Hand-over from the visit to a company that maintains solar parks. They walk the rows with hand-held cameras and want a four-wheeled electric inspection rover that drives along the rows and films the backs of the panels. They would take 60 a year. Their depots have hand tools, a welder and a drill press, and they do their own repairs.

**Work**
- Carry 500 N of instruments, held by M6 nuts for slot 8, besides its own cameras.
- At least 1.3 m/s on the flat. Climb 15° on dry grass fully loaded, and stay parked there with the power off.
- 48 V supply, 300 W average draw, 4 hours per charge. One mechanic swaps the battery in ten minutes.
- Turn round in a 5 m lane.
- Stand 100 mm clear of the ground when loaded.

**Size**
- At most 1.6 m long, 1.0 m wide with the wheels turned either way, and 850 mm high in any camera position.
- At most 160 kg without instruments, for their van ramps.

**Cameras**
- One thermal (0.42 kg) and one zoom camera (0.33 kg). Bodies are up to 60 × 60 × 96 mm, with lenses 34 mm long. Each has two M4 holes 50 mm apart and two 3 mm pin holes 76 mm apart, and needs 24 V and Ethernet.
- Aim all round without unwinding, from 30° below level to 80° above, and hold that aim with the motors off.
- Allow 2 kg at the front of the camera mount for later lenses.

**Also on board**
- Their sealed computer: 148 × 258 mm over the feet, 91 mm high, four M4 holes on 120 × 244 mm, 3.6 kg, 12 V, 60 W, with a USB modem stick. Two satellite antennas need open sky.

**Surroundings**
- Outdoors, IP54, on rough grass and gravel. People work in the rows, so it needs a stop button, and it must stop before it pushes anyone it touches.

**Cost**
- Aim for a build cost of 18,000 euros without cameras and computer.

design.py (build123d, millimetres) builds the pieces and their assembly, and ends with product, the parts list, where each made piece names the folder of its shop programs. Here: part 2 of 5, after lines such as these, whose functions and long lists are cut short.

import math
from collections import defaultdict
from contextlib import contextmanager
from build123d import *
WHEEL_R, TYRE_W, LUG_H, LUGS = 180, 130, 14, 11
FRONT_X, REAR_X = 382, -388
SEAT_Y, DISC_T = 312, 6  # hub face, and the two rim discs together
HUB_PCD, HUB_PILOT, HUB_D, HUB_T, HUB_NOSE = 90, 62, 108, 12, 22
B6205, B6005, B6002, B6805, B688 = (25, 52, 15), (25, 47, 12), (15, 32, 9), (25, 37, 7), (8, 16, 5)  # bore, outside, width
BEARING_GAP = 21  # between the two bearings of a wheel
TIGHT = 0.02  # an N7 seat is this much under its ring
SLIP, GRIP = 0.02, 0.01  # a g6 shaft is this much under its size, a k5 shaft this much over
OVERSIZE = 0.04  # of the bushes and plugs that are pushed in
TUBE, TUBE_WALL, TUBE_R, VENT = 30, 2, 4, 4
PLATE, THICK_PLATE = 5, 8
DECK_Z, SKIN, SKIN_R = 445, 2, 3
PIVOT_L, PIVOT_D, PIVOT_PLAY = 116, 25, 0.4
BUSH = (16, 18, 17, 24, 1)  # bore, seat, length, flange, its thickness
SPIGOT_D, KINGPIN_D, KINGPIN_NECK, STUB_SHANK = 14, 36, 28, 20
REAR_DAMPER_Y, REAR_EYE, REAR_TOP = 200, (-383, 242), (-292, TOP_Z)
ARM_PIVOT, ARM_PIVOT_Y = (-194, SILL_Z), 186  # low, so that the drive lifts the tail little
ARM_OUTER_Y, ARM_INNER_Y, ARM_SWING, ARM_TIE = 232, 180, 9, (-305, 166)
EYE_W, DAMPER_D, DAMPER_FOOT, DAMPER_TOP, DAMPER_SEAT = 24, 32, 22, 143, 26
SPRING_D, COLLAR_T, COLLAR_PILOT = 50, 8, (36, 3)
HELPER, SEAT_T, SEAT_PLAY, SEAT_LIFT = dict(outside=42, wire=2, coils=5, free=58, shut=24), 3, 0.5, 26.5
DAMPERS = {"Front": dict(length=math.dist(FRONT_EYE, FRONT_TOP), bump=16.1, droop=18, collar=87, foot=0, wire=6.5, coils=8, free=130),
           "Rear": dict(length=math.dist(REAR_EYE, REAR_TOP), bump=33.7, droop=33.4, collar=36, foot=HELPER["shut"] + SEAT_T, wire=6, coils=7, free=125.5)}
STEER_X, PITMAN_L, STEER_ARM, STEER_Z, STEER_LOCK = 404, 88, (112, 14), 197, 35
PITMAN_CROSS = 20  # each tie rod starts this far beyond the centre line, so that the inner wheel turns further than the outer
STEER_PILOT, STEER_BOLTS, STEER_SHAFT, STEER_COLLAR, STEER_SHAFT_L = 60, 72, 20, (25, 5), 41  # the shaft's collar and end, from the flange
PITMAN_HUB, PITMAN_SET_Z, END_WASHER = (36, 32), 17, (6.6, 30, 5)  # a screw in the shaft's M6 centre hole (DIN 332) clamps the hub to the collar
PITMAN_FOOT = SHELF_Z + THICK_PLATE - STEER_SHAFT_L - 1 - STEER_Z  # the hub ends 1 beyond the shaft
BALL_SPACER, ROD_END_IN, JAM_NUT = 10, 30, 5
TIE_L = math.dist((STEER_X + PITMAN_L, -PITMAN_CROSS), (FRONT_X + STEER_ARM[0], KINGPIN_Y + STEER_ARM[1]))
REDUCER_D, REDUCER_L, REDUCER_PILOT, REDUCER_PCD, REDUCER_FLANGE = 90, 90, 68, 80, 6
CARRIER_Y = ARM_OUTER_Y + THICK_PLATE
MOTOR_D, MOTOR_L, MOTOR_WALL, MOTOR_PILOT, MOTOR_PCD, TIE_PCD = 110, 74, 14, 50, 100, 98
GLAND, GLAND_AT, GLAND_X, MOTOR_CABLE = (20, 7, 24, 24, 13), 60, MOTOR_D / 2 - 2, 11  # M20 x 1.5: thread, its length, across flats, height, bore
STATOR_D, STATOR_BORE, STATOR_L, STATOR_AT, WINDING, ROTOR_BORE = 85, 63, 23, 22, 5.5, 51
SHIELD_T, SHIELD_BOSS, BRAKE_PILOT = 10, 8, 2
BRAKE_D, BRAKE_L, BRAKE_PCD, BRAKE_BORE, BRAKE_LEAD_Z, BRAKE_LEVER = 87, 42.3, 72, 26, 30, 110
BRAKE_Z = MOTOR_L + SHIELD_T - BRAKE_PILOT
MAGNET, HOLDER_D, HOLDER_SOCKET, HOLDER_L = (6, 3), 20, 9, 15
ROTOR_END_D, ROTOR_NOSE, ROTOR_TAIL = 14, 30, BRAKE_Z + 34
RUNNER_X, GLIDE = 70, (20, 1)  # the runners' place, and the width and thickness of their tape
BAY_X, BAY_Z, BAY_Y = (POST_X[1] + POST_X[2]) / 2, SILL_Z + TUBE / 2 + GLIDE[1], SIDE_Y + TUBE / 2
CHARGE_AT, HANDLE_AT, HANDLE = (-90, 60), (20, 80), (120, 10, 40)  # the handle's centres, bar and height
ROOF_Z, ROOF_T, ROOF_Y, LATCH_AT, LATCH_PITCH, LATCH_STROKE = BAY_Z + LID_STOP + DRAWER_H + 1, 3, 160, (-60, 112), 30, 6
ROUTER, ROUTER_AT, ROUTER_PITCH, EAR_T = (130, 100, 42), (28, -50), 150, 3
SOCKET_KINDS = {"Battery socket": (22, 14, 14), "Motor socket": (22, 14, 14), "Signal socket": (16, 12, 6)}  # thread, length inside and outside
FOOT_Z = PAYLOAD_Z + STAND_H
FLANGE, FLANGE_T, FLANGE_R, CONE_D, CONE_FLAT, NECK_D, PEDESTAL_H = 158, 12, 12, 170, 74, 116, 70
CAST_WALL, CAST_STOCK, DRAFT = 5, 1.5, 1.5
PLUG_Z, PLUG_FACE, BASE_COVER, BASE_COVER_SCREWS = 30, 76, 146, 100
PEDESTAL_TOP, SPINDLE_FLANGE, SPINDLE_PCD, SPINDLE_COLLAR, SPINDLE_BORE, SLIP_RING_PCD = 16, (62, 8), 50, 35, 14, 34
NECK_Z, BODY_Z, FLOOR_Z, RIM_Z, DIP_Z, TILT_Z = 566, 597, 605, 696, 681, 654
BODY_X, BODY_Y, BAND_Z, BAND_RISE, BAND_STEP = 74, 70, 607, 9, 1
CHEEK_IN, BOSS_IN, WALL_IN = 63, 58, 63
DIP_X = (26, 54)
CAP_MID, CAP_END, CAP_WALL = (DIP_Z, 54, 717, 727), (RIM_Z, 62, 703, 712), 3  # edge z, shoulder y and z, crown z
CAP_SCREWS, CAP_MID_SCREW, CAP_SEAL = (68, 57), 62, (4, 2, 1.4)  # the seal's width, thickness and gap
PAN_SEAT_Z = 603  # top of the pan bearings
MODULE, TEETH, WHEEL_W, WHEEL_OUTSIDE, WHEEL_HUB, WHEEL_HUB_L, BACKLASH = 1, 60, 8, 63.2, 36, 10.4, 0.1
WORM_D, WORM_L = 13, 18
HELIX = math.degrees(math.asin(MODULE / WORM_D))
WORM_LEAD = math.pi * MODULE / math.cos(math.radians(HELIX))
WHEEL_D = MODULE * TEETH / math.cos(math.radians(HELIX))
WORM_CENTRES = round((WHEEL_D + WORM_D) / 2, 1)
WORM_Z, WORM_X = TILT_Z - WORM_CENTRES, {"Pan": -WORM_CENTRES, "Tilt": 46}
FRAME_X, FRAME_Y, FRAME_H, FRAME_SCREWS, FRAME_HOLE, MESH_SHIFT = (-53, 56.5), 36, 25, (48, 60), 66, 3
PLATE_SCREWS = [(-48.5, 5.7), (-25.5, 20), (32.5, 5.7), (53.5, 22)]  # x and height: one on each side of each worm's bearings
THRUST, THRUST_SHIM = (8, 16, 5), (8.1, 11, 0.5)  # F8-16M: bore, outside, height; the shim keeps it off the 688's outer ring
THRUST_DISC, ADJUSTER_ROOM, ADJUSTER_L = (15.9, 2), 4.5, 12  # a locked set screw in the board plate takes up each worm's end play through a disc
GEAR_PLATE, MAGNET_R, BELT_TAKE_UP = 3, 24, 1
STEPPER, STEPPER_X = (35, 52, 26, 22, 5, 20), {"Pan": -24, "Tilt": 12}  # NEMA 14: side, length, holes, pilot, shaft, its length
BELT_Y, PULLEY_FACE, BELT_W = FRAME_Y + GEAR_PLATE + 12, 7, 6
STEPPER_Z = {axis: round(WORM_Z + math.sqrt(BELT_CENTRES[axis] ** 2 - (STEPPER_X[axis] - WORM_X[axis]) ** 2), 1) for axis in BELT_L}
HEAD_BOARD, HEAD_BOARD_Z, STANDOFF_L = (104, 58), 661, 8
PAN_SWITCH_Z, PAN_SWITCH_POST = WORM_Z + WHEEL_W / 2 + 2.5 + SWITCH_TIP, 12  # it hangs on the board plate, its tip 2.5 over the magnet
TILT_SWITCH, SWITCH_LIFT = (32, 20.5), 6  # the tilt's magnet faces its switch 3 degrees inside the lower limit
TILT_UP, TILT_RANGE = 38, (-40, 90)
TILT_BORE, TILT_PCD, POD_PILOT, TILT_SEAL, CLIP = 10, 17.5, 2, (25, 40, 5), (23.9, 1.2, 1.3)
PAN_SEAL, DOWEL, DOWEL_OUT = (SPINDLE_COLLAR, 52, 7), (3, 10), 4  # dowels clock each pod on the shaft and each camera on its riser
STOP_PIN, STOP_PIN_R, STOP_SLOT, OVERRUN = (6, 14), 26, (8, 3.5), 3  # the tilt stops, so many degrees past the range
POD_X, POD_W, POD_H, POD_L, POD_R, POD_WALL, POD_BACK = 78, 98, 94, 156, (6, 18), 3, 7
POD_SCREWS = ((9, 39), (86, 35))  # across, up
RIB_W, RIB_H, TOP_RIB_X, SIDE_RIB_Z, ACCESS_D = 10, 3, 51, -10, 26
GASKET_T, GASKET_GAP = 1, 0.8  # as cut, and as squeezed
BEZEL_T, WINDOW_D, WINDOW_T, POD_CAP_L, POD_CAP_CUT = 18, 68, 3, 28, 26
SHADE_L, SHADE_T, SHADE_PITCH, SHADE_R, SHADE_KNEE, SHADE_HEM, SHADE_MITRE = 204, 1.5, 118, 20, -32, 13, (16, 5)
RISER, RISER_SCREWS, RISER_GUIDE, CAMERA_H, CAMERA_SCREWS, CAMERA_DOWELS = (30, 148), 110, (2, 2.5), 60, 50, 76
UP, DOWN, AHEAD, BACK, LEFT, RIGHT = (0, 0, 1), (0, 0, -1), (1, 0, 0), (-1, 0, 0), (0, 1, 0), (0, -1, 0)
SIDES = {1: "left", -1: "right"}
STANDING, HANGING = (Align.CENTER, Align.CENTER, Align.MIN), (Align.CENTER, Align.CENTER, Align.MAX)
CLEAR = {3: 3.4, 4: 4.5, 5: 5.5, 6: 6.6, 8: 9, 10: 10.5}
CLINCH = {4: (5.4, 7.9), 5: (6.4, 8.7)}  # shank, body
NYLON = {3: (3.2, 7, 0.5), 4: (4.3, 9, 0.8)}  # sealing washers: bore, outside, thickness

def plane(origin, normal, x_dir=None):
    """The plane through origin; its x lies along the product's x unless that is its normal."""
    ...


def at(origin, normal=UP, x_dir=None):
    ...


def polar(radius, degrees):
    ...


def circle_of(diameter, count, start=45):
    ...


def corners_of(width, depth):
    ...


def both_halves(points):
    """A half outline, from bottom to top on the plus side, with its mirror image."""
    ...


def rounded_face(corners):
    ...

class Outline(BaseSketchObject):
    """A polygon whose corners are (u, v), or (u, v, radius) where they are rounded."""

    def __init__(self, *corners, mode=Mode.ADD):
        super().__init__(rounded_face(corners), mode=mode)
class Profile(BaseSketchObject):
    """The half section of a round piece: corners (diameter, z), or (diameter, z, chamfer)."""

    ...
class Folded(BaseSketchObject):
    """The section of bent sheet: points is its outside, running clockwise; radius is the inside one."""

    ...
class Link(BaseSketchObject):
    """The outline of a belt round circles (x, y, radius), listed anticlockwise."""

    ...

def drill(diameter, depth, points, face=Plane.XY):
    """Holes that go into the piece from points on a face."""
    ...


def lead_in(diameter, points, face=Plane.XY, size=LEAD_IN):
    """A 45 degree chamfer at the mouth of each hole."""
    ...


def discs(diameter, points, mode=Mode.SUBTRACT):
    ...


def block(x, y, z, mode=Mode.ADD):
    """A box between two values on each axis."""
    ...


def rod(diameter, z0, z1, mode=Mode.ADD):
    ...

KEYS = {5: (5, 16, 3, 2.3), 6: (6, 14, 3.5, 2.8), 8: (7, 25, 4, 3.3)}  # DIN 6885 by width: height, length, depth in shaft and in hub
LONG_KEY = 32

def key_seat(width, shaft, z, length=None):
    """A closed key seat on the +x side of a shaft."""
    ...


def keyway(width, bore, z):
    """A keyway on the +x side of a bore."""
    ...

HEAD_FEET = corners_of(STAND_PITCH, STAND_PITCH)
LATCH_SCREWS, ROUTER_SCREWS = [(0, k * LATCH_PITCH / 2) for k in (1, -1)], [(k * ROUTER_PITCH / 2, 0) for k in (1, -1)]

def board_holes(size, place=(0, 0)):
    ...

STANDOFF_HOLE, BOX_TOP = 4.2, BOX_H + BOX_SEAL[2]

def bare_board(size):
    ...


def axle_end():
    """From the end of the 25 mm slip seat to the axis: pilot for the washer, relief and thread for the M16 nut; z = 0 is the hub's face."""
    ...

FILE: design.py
def make_steering_arm():
    length = math.hypot(*STEER_ARM)
    with BuildPart() as plate:
        with BuildSketch():
            Link((0, 0, KINGPIN_NECK / 2 + 8), (length, 0, 13))
            discs(KINGPIN_NECK + 0.3, [(0, 0)])
            discs(CLEAR[10], [(length, 0)])
        extrude(amount=THICK_PLATE)
    return plate.part


PITMAN_STEP, SUNK_HEAD = 30, 22.4  # the head of an M10 to ISO 10642


def make_pitman_arm():
    """The tie rods cross over and under its head, so one pin is tapped in and the other countersunk."""
    neck, head = PITMAN_L - 26, PITMAN_CROSS + 15
    with BuildPart() as plate:
        with BuildSketch():
            Link((0, 0, PITMAN_STEP / 2 + 8), (neck, 0, 13))
            Outline((neck, -12), (PITMAN_L - 10, -head, 12), (PITMAN_L + 15, -head, 12), (PITMAN_L + 15, head, 12), (PITMAN_L - 10, head, 12), (neck, 12))
            discs(PITMAN_STEP + 0.3, [(0, 0)])
            discs(10, [(PITMAN_L, -PITMAN_CROSS)])
            discs(CLEAR[10], [(PITMAN_L, PITMAN_CROSS)])
        extrude(amount=THICK_PLATE)
        lead_in(CLEAR[10], [(PITMAN_L, PITMAN_CROSS, THICK_PLATE)], size=(SUNK_HEAD - CLEAR[10]) / 2)
    return plate.part


def make_pitman_hub():
    (outside, length), bore = PITMAN_HUB, STEER_SHAFT + SLIP  # the shaft is bought, so the clearance is in the bore
    with BuildPart() as hub:
        with BuildSketch(Plane.XZ):
            Profile((bore, PITMAN_FOOT, 0.5), (PITMAN_STEP, PITMAN_FOOT, 0.5), (PITMAN_STEP, THICK_PLATE), (outside, THICK_PLATE), (outside, length, 0.5), (bore, length, 0.5))
        revolve(axis=Axis.Z)
        keyway(6, STEER_SHAFT, (PITMAN_FOOT, length))
        drill(5, outside / 2, [(0, PITMAN_SET_Z, outside / 2)], Plane.YZ)  # a set screw takes the play out of the key
    return hub.part


def spacer(outside, length):
    with BuildPart() as piece:
        with BuildSketch(Plane.XZ):
            Profile((CLEAR[10], 0), (outside, 0, 0.3), (outside, length, 0.3), (CLEAR[10], length))
        revolve(axis=Axis.Z)
    return piece.part


def make_ball_spacer():
    return spacer(14, BALL_SPACER)


def make_eye_spacer():
    return spacer(16, ARM_OUTER_Y - REAR_DAMPER_Y - EYE_W / 2)


def make_tie_rod():
    """Both threads are right-handed: the toe is set in half turns of a rod end."""
    end = TIE_L / 2 - ROD_END_IN
    with BuildPart() as piece:
        with BuildSketch(Plane.XZ):
            Profile((0, -end), (16, -end, 0.5), (16, end, 0.5), (0, end))
        revolve(axis=Axis.Z)
        for way in (UP, DOWN):
            drill(10, 26, [(0, 0, end)], plane((0, 0, 0), way))
    return piece.part


def from_axle(point):
    return point[0] - REAR_X, point[1] - WHEEL_R


def trailing_plate(opening):
    """Origin on the wheel's axis, x ahead, y up."""
    pivot, eye = from_axle(ARM_PIVOT), from_axle(REAR_EYE)
    with BuildPart() as plate:
        with BuildSketch():
            Link((0, 0, 56), (*pivot, 22), (*eye, 15))
            discs(opening, [(0, 0)])
            discs(PIVOT_D + 0.3, [pivot])
            discs(CLEAR[10], [eye])
            with Locations(Location((138, -21), -17)):
                SlotOverall(56, 26, mode=Mode.SUBTRACT)
        extrude(amount=THICK_PLATE)
    return plate.part


def make_outer_arm_plate():
    with BuildPart() as plate:
        add(trailing_plate(REDUCER_PILOT))
        drill(CLEAR[6], THICK_PLATE, circle_of(REDUCER_PCD, 4), Plane.XY.offset(THICK_PLATE))
        for face in (Plane.XY.offset(THICK_PLATE), plane((0, 0, 0), DOWN)):
            lead_in(REDUCER_PILOT, [(0, 0)], face)
    return plate.part


def make_inner_arm_plate():
    return trailing_plate(REDUCER_D + 2)


def spring_length(end):
    return DAMPERS[end]["length"] - DAMPER_SEAT - DAMPERS[end]["collar"] - DAMPERS[end]["foot"]


def coil_spring(end):
    with BuildPart() as spring:
        rod(SPRING_D, 0, spring_length(end))
        rod(SPRING_D - 2 * DAMPERS[end]["wire"], 0, spring_length(end), Mode.SUBTRACT)
    return spring.part


def make_front_spring():
    return coil_spring("Front")


def make_rear_spring():
    return coil_spring("Rear")


def make_helper_spring():
    with BuildPart() as spring:
        rod(HELPER["outside"], 0, HELPER["shut"])
        rod(HELPER["outside"] - 2 * HELPER["wire"], 0, HELPER["shut"], Mode.SUBTRACT)
    return spring.part


def make_spring_seat():
    """z = 0 bears on the helper spring; the sleeve lands on the collar before that spring is solid."""
    bore, (sleeve, pilot), top = DAMPER_D + SEAT_PLAY, COLLAR_PILOT, SEAT_T + 6
    with BuildPart() as seat:
        with BuildSketch(Plane.XZ):
            Profile((bore, pilot - HELPER["shut"], 0.3), (sleeve + 1, pilot - HELPER["shut"], 0.3), (sleeve + 1, 0), (SPRING_D, 0, 0.5), (SPRING_D, SEAT_T, 0.5),
                    (sleeve + 1, SEAT_T), (sleeve + 1, top, 0.8), (bore, top, 0.3))
        revolve(axis=Axis.Z)
    return seat.part


# ======================================================================== hubs and wheel drive
def make_front_hub():
    """z = 0 is the face for the rim."""
    seat, inner = B6205[1] - TIGHT, -BEARING_GAP - B6205[2] - 4
    with BuildPart() as hub:
        with BuildSketch(Plane.XZ):
            Profile((seat, inner, 0.5), (66, inner, 1), (66, -HUB_T), (HUB_D, -HUB_T, 1), (HUB_D, 0, 1), (HUB_PILOT, 0), (HUB_PILOT, HUB_NOSE, 1),
                    (seat, HUB_NOSE, 0.5), (seat, 0), (seat - 6, 0), (seat - 6, -BEARING_GAP), (seat, -BEARING_GAP))
        revolve(axis=Axis.Z)
        drill(8, HUB_T, circle_of(HUB_PCD, 4, 0))
    return hub.part


def make_rear_hub():
    bore, half = B6205[0], B6205[2]
    with BuildPart() as hub:
        with BuildSketch(Plane.XZ):
            Profile((bore, -half, 0.5), (33, -half), (40, -HUB_T), (HUB_D, -HUB_T, 1), (HUB_D, 0, 1), (HUB_PILOT, 0), (HUB_PILOT, HUB_NOSE, 1),
                    (B6205[1], HUB_NOSE, 0.5), (B6205[1], half), (bore, half, 0.5))
        revolve(axis=Axis.Z)
        keyway(8, bore, (-half, half))
        drill(8, HUB_T, circle_of(HUB_PCD, 4, 0))
    return hub.part


def make_bearing_spacer():
    with BuildPart() as spacer:
        with BuildSketch(Plane.XZ):
            Profile((B6205[0] + 0.3, 0), (32, 0, 0.3), (32, BEARING_GAP, 0.3), (B6205[0] + 0.3, BEARING_GAP))
        revolve(axis=Axis.Z)
    return spacer.part


REAR_BEARINGS = (-2 * B6205[2] - BEARING_GAP - B6205[2], -2 * B6205[2])  # inner faces, from the hub's face
AXLE_KEY_Z, AXLE_IN, OUTPUT_BORE = -99, -120, 20


def make_bearing_carrier():
    """z = 0 is the face on the arm."""
    seat, first = B6205[1] - TIGHT, SEAT_Y - CARRIER_Y + REAR_BEARINGS[0] + B6205[2]
    end = first + BEARING_GAP + B6205[2]
    with BuildPart() as carrier:
        with BuildSketch(Plane.XZ):
            Profile((seat, -4, 0.5), (REDUCER_PILOT - 0.05, -4, 0.5), (REDUCER_PILOT - 0.05, 0), (96, 0, 0.5), (96, 10, 1), (64, 10), (64, end, 1), (seat, end, 0.5),
                    (seat, first + BEARING_GAP), (seat - 6, first + BEARING_GAP), (seat - 6, first), (seat, first))
        revolve(axis=Axis.Z)
        drill(CLEAR[6], 10, circle_of(REDUCER_PCD, 4), Plane.XY.offset(10))
    return carrier.part


def make_rear_axle():
    collar, hub, end, seat = REAR_BEARINGS[0], -B6205[2] - 1, OUTPUT_BORE - SLIP, B6205[0] + GRIP
    with BuildPart() as axle:
        with BuildSketch(Plane.XZ):
            Profile((0, AXLE_IN), (end, AXLE_IN, 1), (end, collar - 8), (31, collar - 8, 1), (31, collar, 0.5), (seat, collar), (seat, hub - 1), (B6205[0] - SLIP, hub), *axle_end())
        revolve(axis=Axis.Z)
        key_seat(6, OUTPUT_BORE, AXLE_KEY_Z, LONG_KEY)
        key_seat(8, B6205[0], -0.5)
    return axle.part


def make_motor_housing():
    """z = 0 is the face on the reducer, whose screws come from outside; z runs inward."""
    seat, room = MOTOR_WALL - B6002[2], STATOR_D - 4
    with BuildPart() as housing:
        with BuildSketch(Plane.XZ):
            Profile((26, -3), (MOTOR_PILOT - 0.05, -3, 0.5), (MOTOR_PILOT - 0.05, 0), (MOTOR_D, 0, 0.5), (MOTOR_D, MOTOR_L, 0.5), (STATOR_D + 0.06, MOTOR_L, 0.5),
                    (STATOR_D + 0.06, STATOR_AT), (room, STATOR_AT), (room, MOTOR_WALL), (B6002[1], MOTOR_WALL, 0.5), (B6002[1], seat), (26, seat))
        revolve(axis=Axis.Z)
        drill(5, 14, circle_of(MOTOR_PCD, 4), plane((0, 0, 0), DOWN))
        drill(4, 14, circle_of(TIE_PCD, 4), Plane.XY.offset(MOTOR_L))
        block((GLAND_X, MOTOR_D), (-20, 20), (GLAND_AT - 15, MOTOR_L), Mode.SUBTRACT)  # flat for the gland
        drill(GLAND[0], MOTOR_D / 4, [(0, GLAND_AT, MOTOR_D / 2)], Plane.YZ)
    return housing.part


def make_end_shield():
    """z = 0 is the face on the housing; a recess in the far face centres the brake, and the encoder with it."""
    floor, seat, pilot = B6002[2] - SHIELD_BOSS + 0.3, SHIELD_T - BRAKE_PILOT, BRAKE_D + 0.04
    with BuildPart() as shield:
        with BuildSketch(Plane.XZ):
            Profile((B6002[1], -SHIELD_BOSS, 0.5), (44, -SHIELD_BOSS, 1), (44, -3), (STATOR_D, -3, 0.5), (STATOR_D, 0), (MOTOR_D, 0, 0.5), (MOTOR_D, SHIELD_T, 0.5),
                    (pilot, SHIELD_T, 0.5), (pilot, seat), (BRAKE_BORE, seat), (BRAKE_BORE, floor), (B6002[1], floor))
        revolve(axis=Axis.Z)
        drill(CLEAR[4], SHIELD_T, circle_of(TIE_PCD, 4), Plane.XY.offset(SHIELD_T))
        drill(4, seat + 3, circle_of(BRAKE_PCD, 3, 60), Plane.XY.offset(seat))
    return shield.part


ROTOR_KEYS = (-17, BRAKE_Z + 15)


def make_rotor_shaft():
    bore, front, back, rotor = B6002[0] + GRIP, MOTOR_WALL, MOTOR_L - SHIELD_BOSS, STATOR_AT - 2
    with BuildPart() as shaft:
        with BuildSketch(Plane.XZ):
            Profile((0, -ROTOR_NOSE), (ROTOR_END_D, -ROTOR_NOSE, 0.5), (ROTOR_END_D, front - B6002[2] - 1), (bore, front - B6002[2]), (bore, front), (19, front),
                    (19, rotor - 3), (ROTOR_BORE + 4, rotor - 3, 0.5), (ROTOR_BORE + 4, rotor), (ROTOR_BORE - 0.04, rotor), (ROTOR_BORE - 0.04, rotor + STATOR_L + 4, 1),
                    (19, rotor + STATOR_L + 4), (19, back), (bore, back), (bore, back + B6002[2]), (ROTOR_END_D, back + B6002[2] + 1), (ROTOR_END_D, ROTOR_TAIL, 0.5), (0, ROTOR_TAIL))
        revolve(axis=Axis.Z)
        for z in ROTOR_KEYS:
            key_seat(5, ROTOR_END_D, z)
    return shaft.part


def make_magnet_holder():
    """Centres the encoder's magnet on the rotor's tail, and keeps it off the steel."""
    socket, pocket, floor = ROTOR_END_D + 0.03, MAGNET[0] + 0.1, HOLDER_L - MAGNET[1]
    with BuildPart() as holder:
        with BuildSketch(Plane.XZ):
            Profile((0, HOLDER_SOCKET), (socket, HOLDER_SOCKET), (socket, 0, 0.5), (HOLDER_D, 0, 0.5), (HOLDER_D, HOLDER_L, 0.5), (pocket, HOLDER_L), (pocket, floor), (0, floor))
        revolve(axis=Axis.Z)
    return holder.part


# ======================================================================== pan-tilt head
LEAN = math.tan(math.radians(DRAFT))


def pedestal_room(stock):
    """The hollow of the bell."""
    mouth, roof = BASE_COVER - 20, PEDESTAL_H - PEDESTAL_TOP
    with BuildPart() as room:
        with BuildSketch(Plane.XZ):
            Outline((0, -stock), (mouth / 2 + stock * LEAN, -stock), (mouth / 2 - 34 * LEAN, 34, 10), (NECK_D / 2 - 4, roof + 8, 3), (SPINDLE_FLANGE[0] / 2 + 6, roof + 8, 3),
                    (SPINDLE_FLANGE[0] / 2 + 4, roof - stock), (0, roof - stock))
        revolve(axis=Axis.Z)
    return room.part


def pedestal_casting(stock=0):
    """The bell before it is bored; stock is left on the faces that are machined."""
    top, flare = PEDESTAL_H + stock, (CONE_D - NECK_D) / (PEDESTAL_H - FLANGE_T)
    with BuildPart() as bell:
        with BuildSketch(Plane.XZ):
            Profile((0, FLANGE_T), (CONE_D, FLANGE_T), (NECK_D - flare * stock, top), (0, top))
        revolve(axis=Axis.Z)
        with BuildSketch(Plane.XY.offset(FLANGE_T)):
            Rectangle(2 * CONE_FLAT, 2 * CONE_FLAT)
        extrude(amount=top, taper=8, mode=Mode.INTERSECT)
        with BuildSketch(Plane.XY.offset(FLANGE_T)):  # pad for the socket
            with Locations((-(PLUG_FACE + stock + 51) / 2, 0)):
                RectangleRounded(PLUG_FACE + stock - 49, 36, 3)
        extrude(amount=PLUG_Z + 16 - FLANGE_T, taper=DRAFT)
        with BuildSketch(Plane.XY.offset(-stock)):
            RectangleRounded(FLANGE + 2 * stock * LEAN, FLANGE + 2 * stock * LEAN, FLANGE_R + stock * LEAN)
        extrude(amount=FLANGE_T + stock, taper=DRAFT)
        add(pedestal_room(stock), mode=Mode.SUBTRACT)
    return bell.part


GATE_FACE = FLANGE / 2 - 0.5  # the flange is milled where the runner was


def make_pedestal():
    roof, under = PEDESTAL_H - PEDESTAL_TOP, plane((0, 0, 0), DOWN)
    with BuildPart() as pedestal:
        add(pedestal_casting(CAST_STOCK))
        block((-FLANGE, GATE_FACE), (-FLANGE, FLANGE), (0, PEDESTAL_H), Mode.INTERSECT)
        rod(NECK_D - 30, 0, roof, Mode.SUBTRACT)
        block((-FLANGE, -PLUG_FACE), (-20, 20), (PLUG_Z - 16, PEDESTAL_H), Mode.SUBTRACT)
        drill(SPINDLE_FLANGE[0], SPINDLE_FLANGE[1], [(0, 0, PEDESTAL_H)])
        lead_in(SPINDLE_FLANGE[0], [(0, 0, PEDESTAL_H)])
        drill(20, PEDESTAL_TOP, [(0, 0, PEDESTAL_H)])
        drill(CLEAR[5], PEDESTAL_TOP, circle_of(SPINDLE_PCD, 4), Plane.XY.offset(PEDESTAL_H))
        drill(3, PEDESTAL_TOP, circle_of(SLIP_RING_PCD, 2, 0), Plane.XY.offset(PEDESTAL_H))
        drill(CLEAR[6], FLANGE_T, HEAD_FEET, Plane.XY.offset(FLANGE_T))
        drill(12, 8, HEAD_FEET, Plane.XY.offset(FLANGE_T + 7))
        drill(3, 10.5, corners_of(BASE_COVER_SCREWS, BASE_COVER_SCREWS), under)
        drill(20, 24, [(0, 0)], plane((-PLUG_FACE, 0, PLUG_Z), BACK))  # M20 x 1.5 for the socket
    return pedestal.part


def base_cover(thickness, opening=0):
    with BuildPart() as cover:
        with BuildSketch():
            Outline(*both_halves([(BASE_COVER / 2 - 38, -BASE_COVER / 2, 4), (BASE_COVER / 2, 38 - BASE_COVER / 2, 4),
                                  (BASE_COVER / 2, BASE_COVER / 2 - 38, 4), (BASE_COVER / 2 - 38, BASE_COVER / 2, 4)]))
            discs(CLEAR[3], corners_of(BASE_COVER_SCREWS, BASE_COVER_SCREWS))
            if opening:
                Circle(opening / 2, mode=Mode.SUBTRACT)
        extrude(amount=thickness)
    return cover.part


def make_base_cover():
    return base_cover(SKIN)


def make_base_gasket():
    return base_cover(GASKET_T, BASE_COVER - 20)


SPINDLE_Z = FOOT_Z + PEDESTAL_H - SPINDLE_FLANGE[1]
PAN_BEARING_Z, SPINDLE_RELIEF = PAN_SEAT_Z - 2 * B6005[2], 22.6
WHEEL_KEY = -6.4  # the key's middle, from the wheel's middle plane


def make_pan_spindle():
    flange, bore, collar, nut = SPINDLE_FLANGE, B6005[0] - SLIP, PAN_BEARING_Z - SPINDLE_Z, WORM_Z + WHEEL_W / 2 - SPINDLE_Z
    with BuildPart() as spindle:
        with BuildSketch(Plane.XZ):
            Profile((SPINDLE_BORE, 0, 1), (flange[0] - 0.05, 0, 0.5), (flange[0] - 0.05, flange[1], 0.5), (SPINDLE_COLLAR, flange[1]), (SPINDLE_COLLAR, collar - 3),
                    (31, collar), (bore, collar), (bore, nut - 2.5), (SPINDLE_RELIEF, nut - 2.5), (SPINDLE_RELIEF, nut), (bore, nut), (bore, nut + 9, 1), (SPINDLE_BORE, nut + 9, 1))
        revolve(axis=Axis.Z)
        key_seat(6, B6005[0], WORM_Z + WHEEL_KEY - SPINDLE_Z)
        drill(5, flange[1], circle_of(SPINDLE_PCD, 4), Plane.XY.offset(flange[1]))
    return spindle.part


def blend(x):
    """0 in the middle of the head, 1 at its cheeks."""
    t = min(max((abs(x) - DIP_X[0]) / (DIP_X[1] - DIP_X[0]), 0), 1)
    return t * t * (3 - 2 * t)


def over_rim(lift):
    """All that lies over the body's rim, seen from the side: the rim dips in the middle."""
    low, high, third, end = DIP_Z - BODY_Z + lift, RIM_Z - BODY_Z + lift, (DIP_X[1] - DIP_X[0]) / 3, BODY_X + 10
    with BuildSketch(Plane.XZ) as side:
        with BuildLine():
            for s in SIDES:
                Bezier((s * DIP_X[0], low), (s * (DIP_X[0] + third), low), (s * (DIP_X[1] - third), high), (s * DIP_X[1], high))
            Line((-DIP_X[0], low), (DIP_X[0], low))
            Polyline((DIP_X[1], high), (end, high), (end, high + 10), (-end, high + 10), (-end, high), (-DIP_X[1], high))
        make_face()
    return side.sketch


def head_casting(stock=0):
    """An open cup on a round neck, parted at the cup's bottom; z is measured from there."""
    height, neck, band = RIM_Z - BODY_Z + stock, NECK_Z - BODY_Z - stock, BAND_Z - BODY_Z
    floor, width = FLOOR_Z - BODY_Z, 2 * (BODY_X + stock + height * LEAN)
    with BuildPart() as cup:
        with BuildSketch():
            RectangleRounded(width, 2 * (BODY_Y - BAND_STEP), 6)
        extrude(amount=height, taper=1)
        with BuildPart() as lower:  # the band, with its arched upper edge
            with BuildSketch():
                RectangleRounded(width, 2 * BODY_Y, 6)
            extrude(amount=band + BAND_RISE + 1, taper=1)
            with BuildSketch(Plane.XZ):
                with BuildLine():
                    ThreePointArc((-width / 2, band), (0, band + BAND_RISE), (width / 2, band))
                    Polyline((width / 2, band), (width / 2, 0), (-width / 2, 0), (-width / 2, band))
                make_face()
            extrude(amount=BODY_Y, both=True, mode=Mode.INTERSECT)
        with BuildSketch(Plane.XZ):
            Outline((0, 0), (NECK_D / 2 + 1, 0), (NECK_D / 2 - stock * LEAN, neck), (NECK_D / 2 - CAST_WALL, neck), (NECK_D / 2 - CAST_WALL - 1, -2, 3),
                    (32, -2, 2), (31, neck), (0, neck))
        revolve(axis=Axis.Z)
        with BuildSketch(Plane.XY.offset(floor - 2)):  # the room, with bosses for the tilt bearings and the cap's middle screws
            Outline(*both_halves([(7, 4 - WALL_IN + 1.5, 2), (10, 1.5 - WALL_IN, 2), (CHEEK_IN - 1.5, 1.5 - WALL_IN, 5), (CHEEK_IN - 1.5, -28, 3), (BOSS_IN, -24, 3),
                                  (BOSS_IN, 24, 3), (CHEEK_IN - 1.5, 28, 3), (CHEEK_IN - 1.5, WALL_IN - 1.5, 5), (10, WALL_IN - 1.5, 2), (7, WALL_IN - 4 - 1.5, 2)]))
        extrude(amount=height, taper=-1, mode=Mode.SUBTRACT)
        with BuildSketch(Plane.XY.offset(floor - 2)):  # pad for the worm frame
            Circle(45)
        extrude(amount=2 + stock, taper=10)
        extrude(over_rim(stock), amount=BODY_Y, both=True, mode=Mode.SUBTRACT)
    return cup.part


TILT_SEAT_X = BOSS_IN + 2.5  # inner face of the tilt bearings
PAN_CLIP = (49.5, 1.75, 1.85)  # DIN 472 47: groove, ring, slot
PULLEY_RELIEF = (20, BELT_Y, 3.5)  # under each worm's pulley: diameter, y, depth below the frame's seat
STOP_ARC = [polar(STOP_PIN_R, angle - 90) for angle in (TILT_RANGE[0] - OVERRUN + 2, sum(TILT_RANGE) / 2, TILT_RANGE[1] + OVERRUN - 2)]

def make_head_body():
    neck, seat, tilt = NECK_Z - BODY_Z, PAN_SEAT_Z - BODY_Z, TILT_Z - BODY_Z
    under, floor = plane((0, 0, neck), DOWN), FLOOR_Z - BODY_Z
    with BuildPart() as body:
        add(head_casting(CAST_STOCK))
        extrude(over_rim(0), amount=BODY_Y, both=True, mode=Mode.SUBTRACT)
        block((-BODY_X, BODY_X), (-2 * BODY_Y, 2 * BODY_Y), (neck, RIM_Z), Mode.INTERSECT)
        rod(94, floor, floor + 3, Mode.SUBTRACT)
        rod(B6005[1] - TIGHT, neck, seat, Mode.SUBTRACT)
        rod(B6005[1] - 5, seat, floor, Mode.SUBTRACT)
        rod(PAN_CLIP[0], PAN_BEARING_Z - BODY_Z - PAN_CLIP[2], PAN_BEARING_Z - BODY_Z, Mode.SUBTRACT)
        drill(PAN_SEAL[1], PAN_SEAL[2] + 1, [(0, 0)], under)  # each seal has a seat of its own, and stops on its floor
        lead_in(PAN_SEAL[1], [(0, 0)], under)
        lead_in(B6005[1] - TIGHT, [(0, 0, -PAN_SEAL[2] - 1)], under)
        drill(*PULLEY_RELIEF[::2], [(x, PULLEY_RELIEF[1], floor) for x in WORM_X.values()])
        drill(CLEAR[4], floor - neck, corners_of(*FRAME_SCREWS), under)
        drill(9, -1 - neck, corners_of(*FRAME_SCREWS), under)
        for way in (AHEAD, BACK):
            cheek = plane((0, 0, tilt), way).offset(BODY_X)
            drill(B6805[1] - TIGHT, BODY_X - TILT_SEAT_X, [(0, 0)], cheek)
            drill(B6805[1] - 4, BODY_X - BOSS_IN + 1, [(0, 0)], cheek)
            drill(*TILT_SEAL[1:], [(0, 0)], cheek)
            lead_in(TILT_SEAL[1], [(0, 0)], cheek)
            lead_in(B6805[1] - TIGHT, [(0, 0, -TILT_SEAL[2])], cheek)
        for s in SIDES:
            with BuildSketch(Plane.YZ.offset(s * BODY_X)):
                SlotArc(Edge.make_three_point_arc(*[(y, tilt + z) for y, z in STOP_ARC]), STOP_SLOT[0])
            extrude(amount=STOP_SLOT[1], both=True, mode=Mode.SUBTRACT)
        drill(3, 11, corners_of(2 * CAP_SCREWS[0], 2 * CAP_SCREWS[1]), Plane.XY.offset(RIM_Z - BODY_Z))
        drill(3, 11, [(0, s * CAP_MID_SCREW) for s in SIDES], Plane.XY.offset(DIP_Z - BODY_Z))
    return body.part


def cap_section(x, wall=0):
    """Across the cap at x: an edge, a sloping facet and an arched crown; with wall, the room under it."""
    edge, y, z, crown = [m + (e - m) * blend(x) for m, e in zip(CAP_MID, CAP_END)]
    half, lift = BODY_Y - 1.5 - 1.8 * wall, CAP_SEAL[2] if wall == 0 else -2
    points = [Vector(x, -half, edge + lift), Vector(x, wall - y, z - wall), Vector(x, 0, crown - wall), Vector(x, y - wall, z - wall), Vector(x, half, edge + lift)]
    points = [p - Vector(0, 0, RIM_Z) for p in points]
    return Face(Wire([Edge.make_line(*points[:2]), Edge.make_three_point_arc(*points[1:4]), Edge.make_line(*points[3:]), Edge.make_line(points[4], points[0])]))


CAP_SEAT, CAP_FOOT = 4, 6  # the screws' washers bear this far over the rim, and the cap stands on feet of this diameter
CAP_MIDDLE = [(0, s * CAP_MID_SCREW, DIP_Z - RIM_Z) for s in SIDES]
CAP_FEET = [(x, y, 0) for x, y in corners_of(2 * CAP_SCREWS[0], 2 * CAP_SCREWS[1])] + CAP_MIDDLE


def make_head_cap():
    """z = 0 is the body's rim."""
    with BuildPart() as cap:
        loft([cap_section(BODY_X * k / 12) for k in range(-12, 13)])
        with BuildPart(mode=Mode.SUBTRACT):
            loft([cap_section((CHEEK_IN - 1) * k / 10, CAP_WALL) for k in range(-10, 11)])
            drill(11, 50, CAP_MIDDLE, Plane.XY.offset(45))  # leaves a wall round the middle screws
        with Locations(*CAP_FEET):
            Cylinder(CAP_FOOT / 2, CAP_SEAT, align=STANDING)
        drill(CLEAR[3], 40, CAP_FEET, Plane.XY.offset(39))
        drill(NYLON[3][1] + 0.4, 36, CAP_FEET, Plane.XY.offset(CAP_SEAT + 36))
    return cap.part


def make_cap_seal():
    """Foam tape under the cap's edge, at its free thickness; z as the body's."""
    (width, thickness, gap), length, depth = CAP_SEAL, 2 * BODY_X - 1, 2 * (WALL_IN + CAP_SEAL[0])
    with BuildPart() as tape:
        with BuildSketch():
            RectangleRounded(length, depth, width + 1)
            RectangleRounded(length - 2 * width, depth - 2 * width, 1, mode=Mode.SUBTRACT)
            discs(CAP_FOOT + 0.4, [foot[:2] for foot in CAP_FEET])
        extrude(amount=RIM_Z - BODY_Z + 5)
        extrude(over_rim(gap - thickness), amount=BODY_Y, both=True, mode=Mode.INTERSECT)
        extrude(over_rim(gap), amount=BODY_Y, both=True, mode=Mode.SUBTRACT)
    return tape.part


def wheel_teeth(z):
    """The toothed outline at z, with a gap on +x in the middle plane. Toward the faces the flanks rise round the worm."""
    pitch, pressure = WHEEL_D / 2, math.atan(math.tan(math.radians(20)) / math.cos(math.radians(HELIX)))
    base, turn = pitch * math.cos(pressure), math.degrees(z * math.tan(math.radians(HELIX)) / pitch)
    root = WORM_CENTRES - math.sqrt((WORM_D / 2 + 1.25 * MODULE) ** 2 - z ** 2)
    thickness = math.pi * MODULE / 2 - BACKLASH + (root - pitch + 1.25 * MODULE) * math.tan(pressure)
    involute = lambda angle: math.tan(angle) - angle
    half = lambda r: math.degrees(thickness / 2 / pitch + involute(pressure) - involute(math.acos(base / r)))
    radii, edges = (root, (root + WHEEL_OUTSIDE / 2) / 2, WHEEL_OUTSIDE / 2), []
    flank = lambda k, hand: [Vector(*polar(r, turn + (k + 0.5) * 360 / TEETH + hand * half(r)), z) for r in radii]
    for k in range(TEETH):
        rising, falling = flank(k, -1), flank(k, 1)[::-1]
        edges += [Edge.make_three_point_arc(*rising), Edge.make_line(rising[2], falling[0]), Edge.make_three_point_arc(*falling), Edge.make_line(falling[2], flank(k + 1, -1)[0])]
    return Face(Wire(edges))


WHEEL_SET_Z = -WHEEL_W / 2 - 4.5


def make_worm_wheel():
    """Throated, and hobbed to its worm. z = 0 is the middle of the teeth; the hub points to -z."""
    face, end, bore = WHEEL_W / 2, -WHEEL_W / 2 - WHEEL_HUB_L, B6005[0]
    with BuildPart() as wheel:
        loft([wheel_teeth(z) for z in (-face, 0, face)])
        Torus(WORM_CENTRES, WORM_D / 2 - MODULE, mode=Mode.SUBTRACT)
        rod(WHEEL_HUB, -face, face, Mode.SUBTRACT)
        add(make_round((bore, end, 0.5), (WHEEL_HUB, end, 2), (WHEEL_HUB, -face), (WHEEL_HUB + 2, -face), (WHEEL_HUB + 2, face), (bore, face, 0.5)))
        keyway(6, bore, (end, face))
        drill(4, WHEEL_HUB / 2, [(0, 0)], plane((-WHEEL_HUB / 2, 0, WHEEL_SET_Z), BACK))
        drill(MAGNET[0] + 0.1, WHEEL_W, [(0, MAGNET_R, face)])  # for the home magnet
    return wheel.part


WORM_ROOT, WORM_END = WORM_D - 2.5 * MODULE, BELT_Y + PULLEY_FACE / 2 + 1
WORM_STACK, TILT_WHEEL_ROOM = B688[2] + THRUST_SHIM[2] + THRUST[2], (12, 44, 3.5)
WORM_SHOULDERS = (FRAME_Y - WORM_STACK, FRAME_Y - WORM_STACK - ADJUSTER_ROOM)  # toward the pulley, and toward the adjuster
WORM_TIP = math.pi * MODULE / 2 - 2.5 * MODULE * math.tan(math.radians(20))  # width of the groove's floor


def worm_blank():
    """The 688 bearings are pressed on beside the shoulders; thrust bearings and pulley slip on beyond them."""
    seat, slip, neck, top = B688[0] + GRIP / 2, B688[0] - SLIP, WORM_ROOT - 0.5, WORM_D + 2 * MODULE
    long, short = ([(top, WORM_L / 2), (neck, WORM_L / 2 + 2.5), (neck, z), (seat, z), (seat, z + B688[2] - 0.5), (slip, z + B688[2])] for z in WORM_SHOULDERS)
    end = 0.5 - WORM_SHOULDERS[1] - WORM_STACK  # short of the thrust disc
    return make_round((0, end), (slip, end, 0.5), *[(d, -z) for d, z in short[::-1]], *long, (slip, WORM_END, 0.5), (0, WORM_END))


def make_worm():
    """Right hand, one start; a groove lies on +x at z = 0. The pulley goes on at +z."""
    with BuildPart() as worm:
        add(worm_blank())
        depth = 2.25 * MODULE + 0.3
        mouth = WORM_TIP / 2 + depth * math.tan(math.radians(20))
        groove = Plane.XZ * rounded_face([(WORM_ROOT / 2, -WORM_TIP / 2), (WORM_ROOT / 2 + depth, -mouth), (WORM_ROOT / 2 + depth, mouth), (WORM_ROOT / 2, WORM_TIP / 2)])
        turn = Solid.sweep(groove, Wire([Edge.make_helix(WORM_LEAD, WORM_LEAD, WORM_D / 2)]), is_frenet=True)
        for k in range(-4, 4):
            add(Pos(0, 0, k * WORM_LEAD) * turn, mode=Mode.SUBTRACT)
    return worm.part


def make_worm_frame():
    """z = 0 stands on the body's floor."""
    with BuildPart() as frame:
        with BuildSketch():
            with Locations((sum(FRAME_X) / 2, 0)):
                Rectangle(FRAME_X[1] - FRAME_X[0], 2 * FRAME_Y)
        extrude(amount=FRAME_H)
        with BuildSketch():  # room for the pan wheel, longer on one side, so that the worm slides into mesh
            with Locations(((MESH_SHIFT - 1) / 2, 0)):
                SlotCenterToCenter(MESH_SHIFT - 1, FRAME_HOLE)
        extrude(amount=FRAME_H, mode=Mode.SUBTRACT)
        with BuildSketch(Plane.XY.offset(FRAME_H)):  # room for the tilt wheel
            with Locations((WORM_X["Tilt"], 0)):
                RectangleRounded(*TILT_WHEEL_ROOM)
        extrude(amount=WORM_Z - FLOOR_Z - FRAME_H, mode=Mode.SUBTRACT)
        for way in (LEFT, RIGHT):
            with Locations(*[at((x, way[1] * FRAME_Y, z), way) for x, z in PLATE_SCREWS]):
                Cylinder(1.5, 8, align=HANGING, mode=Mode.SUBTRACT)
            for x in WORM_X.values():
                lead_in(B688[1], [(0, 0)], plane((x, way[1] * FRAME_Y, WORM_Z - FLOOR_Z), way))
        drill(B688[1], 2 * FRAME_Y, [(x, WORM_Z - FLOOR_Z, FRAME_Y) for x in WORM_X.values()], Plane.XZ)
        drill(4, 11, corners_of(*FRAME_SCREWS), plane((0, 0, 0), DOWN))
        drill(3, 8, [TILT_SWITCH], Plane.XY.offset(FRAME_H))
    return frame.part


def make_thrust_disc():
    diameter, thickness = THRUST_DISC
    with BuildPart() as disc:
        with BuildSketch(Plane.XZ):
            Profile((0, 0), (diameter, 0), (diameter, thickness, 0.3), (0, thickness))
        revolve(axis=Axis.Z)
    return disc.part


def gear_plate(top, half, hole):
    """Takes the thrust of the worms; x as the head's, y = 0 on the body's floor."""
    left, right = FRAME_X[0] - 1, FRAME_X[1] + 1
    with BuildPart() as plate:
        with BuildSketch():
            Outline((left, 1, 2), (right, 1, 2), (right, FRAME_H + 14, 4), (half, top - 22, 4), (half, top, 5), (-half, top, 5), (-half, top - 22, 4), (left, FRAME_H + 14, 4))
            discs(hole, [(x, WORM_Z - FLOOR_Z) for x in WORM_X.values()])
            discs(CLEAR[3], PLATE_SCREWS)
        extrude(amount=GEAR_PLATE)
    return plate.part


def make_motor_plate():
    with BuildPart() as plate:
        add(gear_plate(max(STEPPER_Z.values()) + STEPPER[0] / 2 + 1 - FLOOR_Z, 43, 10))
        with BuildSketch():  # slots, along which each motor is drawn up to tension its belt
            with Locations(*[(x, STEPPER_Z[axis] - FLOOR_Z) for axis, x in STEPPER_X.items()]):
                SlotCenterToCenter(2 * BELT_TAKE_UP, STEPPER[3] + 0.4, rotation=90)
                with Locations(*corners_of(STEPPER[2], STEPPER[2])):
                    SlotCenterToCenter(2 * BELT_TAKE_UP, CLEAR[3], rotation=90)
        extrude(amount=GEAR_PLATE, mode=Mode.SUBTRACT)
    return plate.part


def make_board_plate():
    with BuildPart() as plate:
        add(gear_plate(HEAD_BOARD_Z + HEAD_BOARD[1] / 2 + 2 - FLOOR_Z, HEAD_BOARD[0] / 2 + 2, CLINCH[5][0]))
        outside = Plane.XY.offset(GEAR_PLATE)
        drill(STANDOFF_HOLE, GEAR_PLATE, [*board_holes(HEAD_BOARD, (0, HEAD_BOARD_Z - FLOOR_Z)), (0, PAN_SWITCH_Z - FLOOR_Z)], outside)
        drill(4, GEAR_PLATE, [(CABLE_WINDOW[0] + 6, TILT_Z - FLOOR_Z)], outside)  # for the tie that holds the cameras' leads
    return plate.part


def make_head_board():
    return bare_board(HEAD_BOARD)


TILT_END, CLIP_X = POD_X + POD_PILOT, TILT_SEAT_X + B6805[2]
CABLE_WINDOW, WINDOW_FLAT = (-49.5, 12), (18, 10)  # its place along the tilt shaft, clear of spindle and motors, and its diameter; the flat's length and height
WINDOW_BUSH, CABLE_BUSH, CAMERA_SOCKET = (10, 4, 15, 1), 8, (9, 4, 4)  # bore, length, flange, its thickness; the bore of a pod's bush


def make_tilt_shaft():
    """Along z; the key is on +x and the cables leave on -y."""
    outside, (groove, _, slot), window, (length, height) = B6805[0] - SLIP, CLIP, CABLE_WINDOW[0], WINDOW_FLAT
    half = [(outside, CLIP_X), (groove, CLIP_X), (groove, CLIP_X + slot), (outside, CLIP_X + slot), (outside, TILT_END, 0.8), (TILT_BORE, TILT_END)]
    with BuildPart() as shaft:
        with BuildSketch(Plane.XZ):
            Profile(*[(d, -z, *rest) for d, z, *rest in half[::-1]], *half)
        revolve(axis=Axis.Z)
        key_seat(6, B6805[0], WORM_X["Tilt"] + WHEEL_KEY)
        block((-outside, outside), (-outside, -height), (window - length / 2, window + length / 2), Mode.SUBTRACT)
        drill(CABLE_WINDOW[1], height, [(0, window, height)], Plane.XZ)
        for way in (UP, DOWN):
            drill(4, 10, circle_of(TILT_PCD, 4), plane((0, 0, 0), way).offset(TILT_END))
            drill(DOWEL[0], DOWEL[1] - 1, [(TILT_PCD / 2, 0)], plane((0, 0, 0), way).offset(TILT_END))
    return shaft.part


# A pod's own axes: x outward from the head, y the way the camera looks, z up; the origin is on the tilt axis.
POD_SECTION = [(0, -POD_H / 2, POD_R[0]), (POD_W, -POD_H / 2, POD_R[1]), (POD_W, POD_H / 2, POD_R[1]), (0, POD_H / 2, POD_R[0])]
POD_PORTS = [(x, s * z) for x, z in POD_SCREWS for s in (1, -1)]
POD_ROOM_HALF = [(POD_W - POD_WALL, 28, 2), (POD_W - 18, 30, 4), (POD_W - 20, POD_H / 2 - POD_WALL, 2), (15, POD_H / 2 - POD_WALL, 2), (14, 33, 3), (POD_BACK, 32, 2)]
POD_ROOM = [(x, -z, r) for x, z, r in POD_ROOM_HALF[::-1]] + POD_ROOM_HALF
POD_MID = POD_W / 2 + 1


def pod_section():
    with BuildSketch() as section:
        Outline(*POD_SECTION)
        with Locations((TOP_RIB_X, POD_H / 2)):
            RectangleRounded(RIB_W, 2 * RIB_H, 1)
        with Locations((POD_W, SIDE_RIB_Z)):
            RectangleRounded(2 * RIB_H, RIB_W, 1)
        Outline(*POD_ROOM, mode=Mode.SUBTRACT)
        with Locations(*[(POD_MID + s * (RISER[0] + RISER_GUIDE[0] + 0.2) / 2, POD_WALL - POD_H / 2) for s in SIDES]):  # guides for the camera's riser
            RectangleRounded(RISER_GUIDE[0], 2 * RISER_GUIDE[1], 0.5)
    return section.sketch


def make_pod():
    """Extruded; the same from either end, so that it serves both sides."""
    with BuildPart() as pod:
        extrude(Plane.XZ * pod_section(), amount=POD_L / 2, both=True)
        back = plane((0, 0, 0), BACK)
        drill(B6805[0] + 0.05, POD_PILOT, [(0, 0)], back)
        lead_in(B6805[0] + 0.05, [(0, 0)], back)
        with BuildSketch(Plane.YZ):  # for the shaft's dowel
            with Locations((0, -TILT_PCD / 2)):
                SlotCenterToCenter(1, DOWEL[0] + 0.02, rotation=90)
        extrude(amount=POD_BACK, mode=Mode.SUBTRACT)
        drill(TILT_BORE, POD_BACK, [(0, 0)], back)
        drill(CLEAR[4], POD_BACK, circle_of(TILT_PCD, 4), back)
        drill(STOP_PIN[0], POD_BACK, [(0, -STOP_PIN_R, POD_BACK)], Plane.YZ)
        drill(ACCESS_D, POD_WALL, [(0, 0, POD_W)], Plane.YZ)  # the driver reaches the shaft's screws through it
        drill(ACCESS_D + 5, RIB_H, [(0, 0, POD_W + RIB_H)], Plane.YZ)  # clears the rib for the plug
        drill(3, RIB_H + POD_WALL, [(TOP_RIB_X, k * SHADE_PITCH / 2, POD_H / 2 + RIB_H) for k in (1, -1)])
        drill(3, RIB_H + POD_WALL, [(k * SHADE_PITCH / 2, SIDE_RIB_Z, POD_W + RIB_H) for k in (1, -1)], Plane.YZ)
        drill(CLEAR[4], POD_WALL, [(POD_MID, k * RISER_SCREWS / 2, POD_WALL - POD_H / 2) for k in (1, -1)])
        for way in (LEFT, RIGHT):
            with Locations(*[at((x, way[1] * POD_L / 2, z), way) for x, z in POD_PORTS]):
                Cylinder(1.5, 12, align=HANGING, mode=Mode.SUBTRACT)
    return pod.part


def make_pod_gasket():
    with BuildPart() as gasket:
        with BuildSketch():
            Outline(*POD_SECTION)
            Outline(*POD_ROOM, mode=Mode.SUBTRACT)
            discs(CLEAR[3], POD_PORTS)
        extrude(amount=GASKET_T)
    return gasket.part


BEZEL_SEAT = 4  # the window's ledge lies this far under the front face


def make_bezel():
    with BuildPart() as bezel:
        with BuildSketch():
            Outline(*POD_SECTION)
        extrude(amount=BEZEL_T)
        chamfer(bezel.edges().group_by(Axis.Z)[-1], 2)
        front = Plane.XY.offset(BEZEL_T)
        drill(WINDOW_D + 0.4, BEZEL_SEAT, [(POD_MID, 0)], front)
        drill(WINDOW_D - 6, BEZEL_T, [(POD_MID, 0)], front)
        drill(CLEAR[3], BEZEL_T, POD_PORTS, front)
        drill(6, BEZEL_T - 8, POD_PORTS, front)
    return bezel.part


def pod_cap(hatch):
    """The rear of a pod, bevelled underneath; z runs backward, y is up."""
    bevel = plane((0, -POD_H / 2, POD_CAP_L - POD_CAP_CUT + 2), (0, 1, -1.2))
    with BuildPart() as cap:
        with BuildSketch():
            Outline(*POD_SECTION)
        extrude(amount=POD_CAP_L)
        split(bisect_by=bevel)
        chamfer(cap.faces().sort_by(Axis.Z)[-1].edges().filter_by(lambda e: e.center().Y > -15), 2)
        with BuildPart(mode=Mode.SUBTRACT):
            with BuildSketch():
                Outline(*POD_ROOM)
            extrude(amount=POD_CAP_L - POD_WALL - 1)
            split(bisect_by=bevel.offset(POD_WALL))
        drill(CLEAR[3], POD_CAP_L, POD_PORTS, Plane.XY.offset(POD_CAP_L))
        drill(6.2, POD_CAP_L - 8, POD_PORTS, Plane.XY.offset(POD_CAP_L))
        if hatch:
            with BuildSketch(Plane.XY.offset(POD_CAP_L)):  # recess of the card hatch
                with Locations((POD_MID, 22)):
                    RectangleRounded(50, 24, 2)
                    RectangleRounded(48, 22, 1, mode=Mode.SUBTRACT)
                    discs(4, [(-18, 0)], Mode.ADD)
            extrude(amount=-1, mode=Mode.SUBTRACT)
    return cap.part


def make_right_pod_cap():
    return pod_cap(False)


def make_left_pod_cap():
    with BuildPart() as cap:
        add(pod_cap(True))
        mirror(about=Plane.YZ, mode=Mode.REPLACE)
    return cap.part


def make_sunshade():
    top, side, hem = POD_H / 2 + RIB_H + SHADE_T, POD_W + RIB_H + SHADE_T, polar(SHADE_HEM, -120)
    with BuildPart() as shade:
        with BuildSketch(Plane.XZ):
            Folded([(0, top), (side, top), (side, SHADE_KNEE), (side + hem[0], SHADE_KNEE + hem[1])], SHADE_T, SHADE_R)
        extrude(amount=SHADE_L / 2, both=True)
        fillet(shade.edges().filter_by(Axis.Z).group_by(Axis.X)[0], 8)
        (along, above), outward = SHADE_MITRE, polar(1, -18)
        for s in SIDES:  # the hem's corners are cut back
            with BuildSketch(plane((side, 0, SHADE_KNEE), (outward[0], 0, outward[1]), LEFT)):
                Outline((s * SHADE_L / 2, above), (s * SHADE_L / 2, -SHADE_HEM - 1), (s * (SHADE_L / 2 - along), -SHADE_HEM - 1))
            extrude(amount=10, both=True, mode=Mode.SUBTRACT)
        drill(CLEAR[3], SHADE_T, [(TOP_RIB_X, k * SHADE_PITCH / 2, top) for k in (1, -1)])
        drill(CLEAR[3], SHADE_T, [(k * SHADE_PITCH / 2, SIDE_RIB_Z, side) for k in (1, -1)], Plane.YZ)
    return shade.part


RISER_H, RISER_SEAT = POD_H / 2 - POD_WALL - CAMERA_H / 2, 5
RISER_HOLES, CAMERA_HOLES, CAMERA_PINS = ([(0, k * pitch / 2) for k in (1, -1)] for pitch in (RISER_SCREWS, CAMERA_SCREWS, CAMERA_DOWELS))


def make_camera_riser():
    """The camera is pinned and screwed to it on the bench; it then slides between the pod's guides until it meets the bezel."""
    front, top = POD_L / 2 + GASKET_GAP, Plane.XY.offset(RISER_H)
    with BuildPart() as riser:
        block((-RISER[0] / 2, RISER[0] / 2), (front - RISER[1], front), (0, RISER_H))
        drill(CLEAR[4], RISER_H, CAMERA_HOLES, top)
        drill(8, RISER_SEAT, CAMERA_HOLES, plane((0, 0, 0), DOWN))
        drill(DOWEL[0], RISER_H, CAMERA_PINS, top)
        drill(4, RISER_H, RISER_HOLES, top)
    return riser.part


# ======================================================================== standard parts
HEADS = {"ISO4762": {3: (5.5, 3, 2.5), 4: (7, 4, 3), 5: (8.5, 5, 4), 6: (10, 6, 5), 10: (16, 10, 8)},  # head, height, key
         "ISO7380": {3: (5.7, 1.65, 2), 4: (7.6, 2.2, 2.5), 5: (9.5, 2.75, 3), 6: (10.5, 3.3, 4), 8: (14, 4.4, 5)},
         "ISO4017": {8: (13, 5.3, 0), 10: (16, 6.4, 0)}}
NUTS = {"ISO10511": {4: (7, 5), 8: (13, 9.2), 10: (16, 11.4), 16: (24, 19.6)}, "ISO4035": {5: (8, 2.5), 10: (16, JAM_NUT)}}  # across flats, height


def hexagon(across, z0, z1, mode=Mode.ADD):
    with BuildSketch(Plane.XY.offset(z0)) as flats:
        RegularPolygon(across / 2, 6, major_radius=False)
    extrude(flats.sketch, amount=z1 - z0, dir=UP, mode=mode)


def make_screw(standard, d, length):
    head, height, key = HEADS[standard][d]
    with BuildPart() as screw:
        rod(d, -length, 0)
        if standard == "ISO4017":
            hexagon(head, 0, height)
        else:
            rod(head, 0, height)
            fillet(screw.edges().sort_by(Axis.Z)[-1], height * (0.8 if standard == "ISO7380" else 0.1))
            hexagon(key, height / 2, height, Mode.SUBTRACT)
    return screw.part


def make_sunk_screw(d, length):
    with BuildPart() as screw:
        add(make_round((0, -length), (d, -length), (d, (d - SUNK_HEAD) / 2), (SUNK_HEAD, 0), (0, 0)))
        hexagon(0.6 * d, -0.4 * d, 0, Mode.SUBTRACT)
    return screw.part


def make_set_screw(d, length):
    with BuildPart() as screw:
        rod(d, -length, 0)
        hexagon(d / 2, -d / 2, 0, Mode.SUBTRACT)
    return screw.part


def make_nut(across, height, bore):
    with BuildPart() as nut:
        hexagon(across, 0, height)
        rod(bore, 0, height, Mode.SUBTRACT)
    return nut.part


def make_round(*corners):
    """A bought round part, from its half section."""
    with BuildPart() as piece:
        with BuildSketch(Plane.XZ):
            Profile(*corners)
        revolve(axis=Axis.Z)
    return piece.part


def make_ring(bore, outside, length, start=0):
    return make_round((bore, start), (outside, start), (outside, start + length), (bore, start + length))


def make_inner_ring(size):
    bore, outside, width = size
    return make_ring(bore, bore + 0.32 * (outside - bore), width)


def make_outer_ring(size):
    """With the balls and both seals, which lie a little under its faces."""
    bore, outside, width = size
    inside, land = bore + 0.32 * (outside - bore) + 0.1, outside - 0.3 * (outside - bore)
    return make_round((inside, 0.3), (land, 0.3), (land, 0), (outside, 0), (outside, width), (land, width), (land, width - 0.3), (inside, width - 0.3))


def make_thrust_washer(turning):
    """The washer that turns with the shaft is drawn with the balls and their cage."""
    bore, outside, height = THRUST
    if turning:
        return make_round((bore, 0), (outside - 0.3, 0), (outside - 0.3, 1.5), (14, 1.5), (14, height - 1.5), (10, height - 1.5), (10, 1.5), (bore, 1.5))
    return make_ring(bore + 0.2, outside - 0.02, 1.5, height - 1.5)


def make_shaft_seal(bore, seat, width):
    """With its rubber jacket and its lip as they are before fitting."""
    outside, lip = seat + 0.2, bore - 0.6
    return make_round((bore + 2, 0), (outside, 0), (outside, width), (seat - 3, width), (seat - 3, 1.5), (bore + 4, 1.5), (bore + 4, width - 1), (lip, width - 1), (lip, width - 2))


def make_circlip(bore, outside, thickness):
    with BuildPart() as clip:
        add(make_ring(bore, outside, thickness))
        block((-2, 2), (-outside, 0), (0, thickness), Mode.SUBTRACT)
    return clip.part


def make_key(width, length=None):
    """Its under side is z = 0, its length lies along x."""
    with BuildPart() as key:
        with BuildSketch():
            SlotOverall(length or KEYS[width][1], width)
        extrude(amount=KEYS[width][0])
    return key.part


def make_clinch_nut(d):
    shank, body = CLINCH[d]
    return make_round((d, -0.9), (shank, -0.9), (shank, 0), (body, 0), (body, 2), (d, 2))


def make_rivet_nut():
    return make_round((6, -14), (8.9, -14), (8.9, 0), (13, 0), (13, 1.5), (7.2, 1.5), (7.2, -7.5), (6, -7.5))


def make_spindle_nut():
    with BuildPart() as nut:
        add(make_round((25, 0), (32, 0), (38, 2), (38, 7), (25, 7)))
        with PolarLocations(19, 4):
            Box(4, 5, 7, align=STANDING, mode=Mode.SUBTRACT)
    return nut.part


def make_pivot_bush():
    bore, seat, length, flange, thickness = BUSH
    return make_round((bore, thickness - length), (seat + OVERSIZE, thickness - length, 0.5), (seat + OVERSIZE, 0), (flange, 0), (flange, thickness), (bore, thickness))


def make_window_bush():
    (bore, length, flange, thickness), outside = WINDOW_BUSH, CABLE_WINDOW[1] - 0.1
    return make_round((bore, -length, 0.3), (outside, -length, 0.3), (outside, 0), (flange, 0), (flange, thickness), (bore, thickness, 0.5))


def make_access_plug():
    return make_round((ACCESS_D - 3, -5), (ACCESS_D - 1, -5), (ACCESS_D + 0.8, -POD_WALL), (ACCESS_D - 0.1, -POD_WALL), (ACCESS_D - 0.1, 0), (ACCESS_D + 3, 0), (ACCESS_D + 3, 1.5), (0, 1.5), (0, 0), (ACCESS_D - 3, 0))


def make_disc(diameter, thickness):
    return make_ring(0, diameter, thickness)


def make_socket(kind):
    """A sealed panel socket, from the wall's outer face; its plug goes with the cable."""
    d, inside, outside = SOCKET_KINDS[kind]
    return make_round((0, -inside), (d, -inside), (d, 0), (d + 5, 0), (d + 5, 3), (d - 2, 3), (d - 2, outside), (0, outside))


def make_reset_button():
    return make_round((0, -30), (20, -30), (20, -13), (22, -13), (22, 0), (29.5, 0), (29.5, 8, 1), (22, 8), (22, 10, 1), (0, 10))


def make_glide_tape():
    with BuildPart() as tape:
        Box(GLIDE[0], 2 * BAY_Y - 2 * TUBE_R, GLIDE[1], align=STANDING)
    return tape.part


def make_handle():
    centres, bar, height = HANDLE
    with BuildPart() as handle:
        with BuildLine(Plane.XZ):
            FilletPolyline((-centres / 2, 0), (-centres / 2, height - bar / 2), (centres / 2, height - bar / 2), (centres / 2, 0), radius=15)
        with BuildSketch(Plane((-centres / 2, 0, 0))):
            Circle(bar / 2)
        sweep()
        drill(5, 12, [(k * centres / 2, 0) for k in (1, -1)], plane((0, 0, 0), DOWN))
    return handle.part


def make_latch_body():
    with BuildPart() as body:
        with BuildSketch():
            SlotOverall(LATCH_PITCH + 14, 16, rotation=90)
            discs(CLEAR[4], LATCH_SCREWS)
        extrude(amount=EAR_T)
        rod(15, 0, 9 + LATCH_STROKE)
        rod(8.1, 0, 9 + LATCH_STROKE, Mode.SUBTRACT)
        rod(11, 3, 6 + LATCH_STROKE, Mode.SUBTRACT)
    return body.part


def make_latch_pin():
    """The drawer lifts it by its bevel on the way in; on the way out it must be pulled up by its knob."""
    tip, knob = -ROOF_T - LATCH_STROKE, 9 + LATCH_STROKE
    with BuildPart() as pin:
        add(make_round((0, tip), (8, tip), (8, 3), (10.8, 3), (10.8, 6), (8, 6), (8, knob), (15, knob), (15, knob + 8), (21, knob + 12), (21, knob + 18, 2), (0, knob + 18)))
        split(bisect_by=plane((0, 4, -ROOF_T), (0, -1, 1)))
    return pin.part


def make_gland():
    d, length, across, height, bore = GLAND
    with BuildPart() as gland:
        with BuildSketch(Plane.XZ):
            Profile((0, -length), (d, -length), (d, 10), (across - 1, 10), (across - 1, height, 3), (0, height))
        revolve(axis=Axis.Z)
        hexagon(across, 0, 5.8)
        hexagon(across, 10, 18)
        rod(bore, -length, height, Mode.SUBTRACT)
    return gland.part
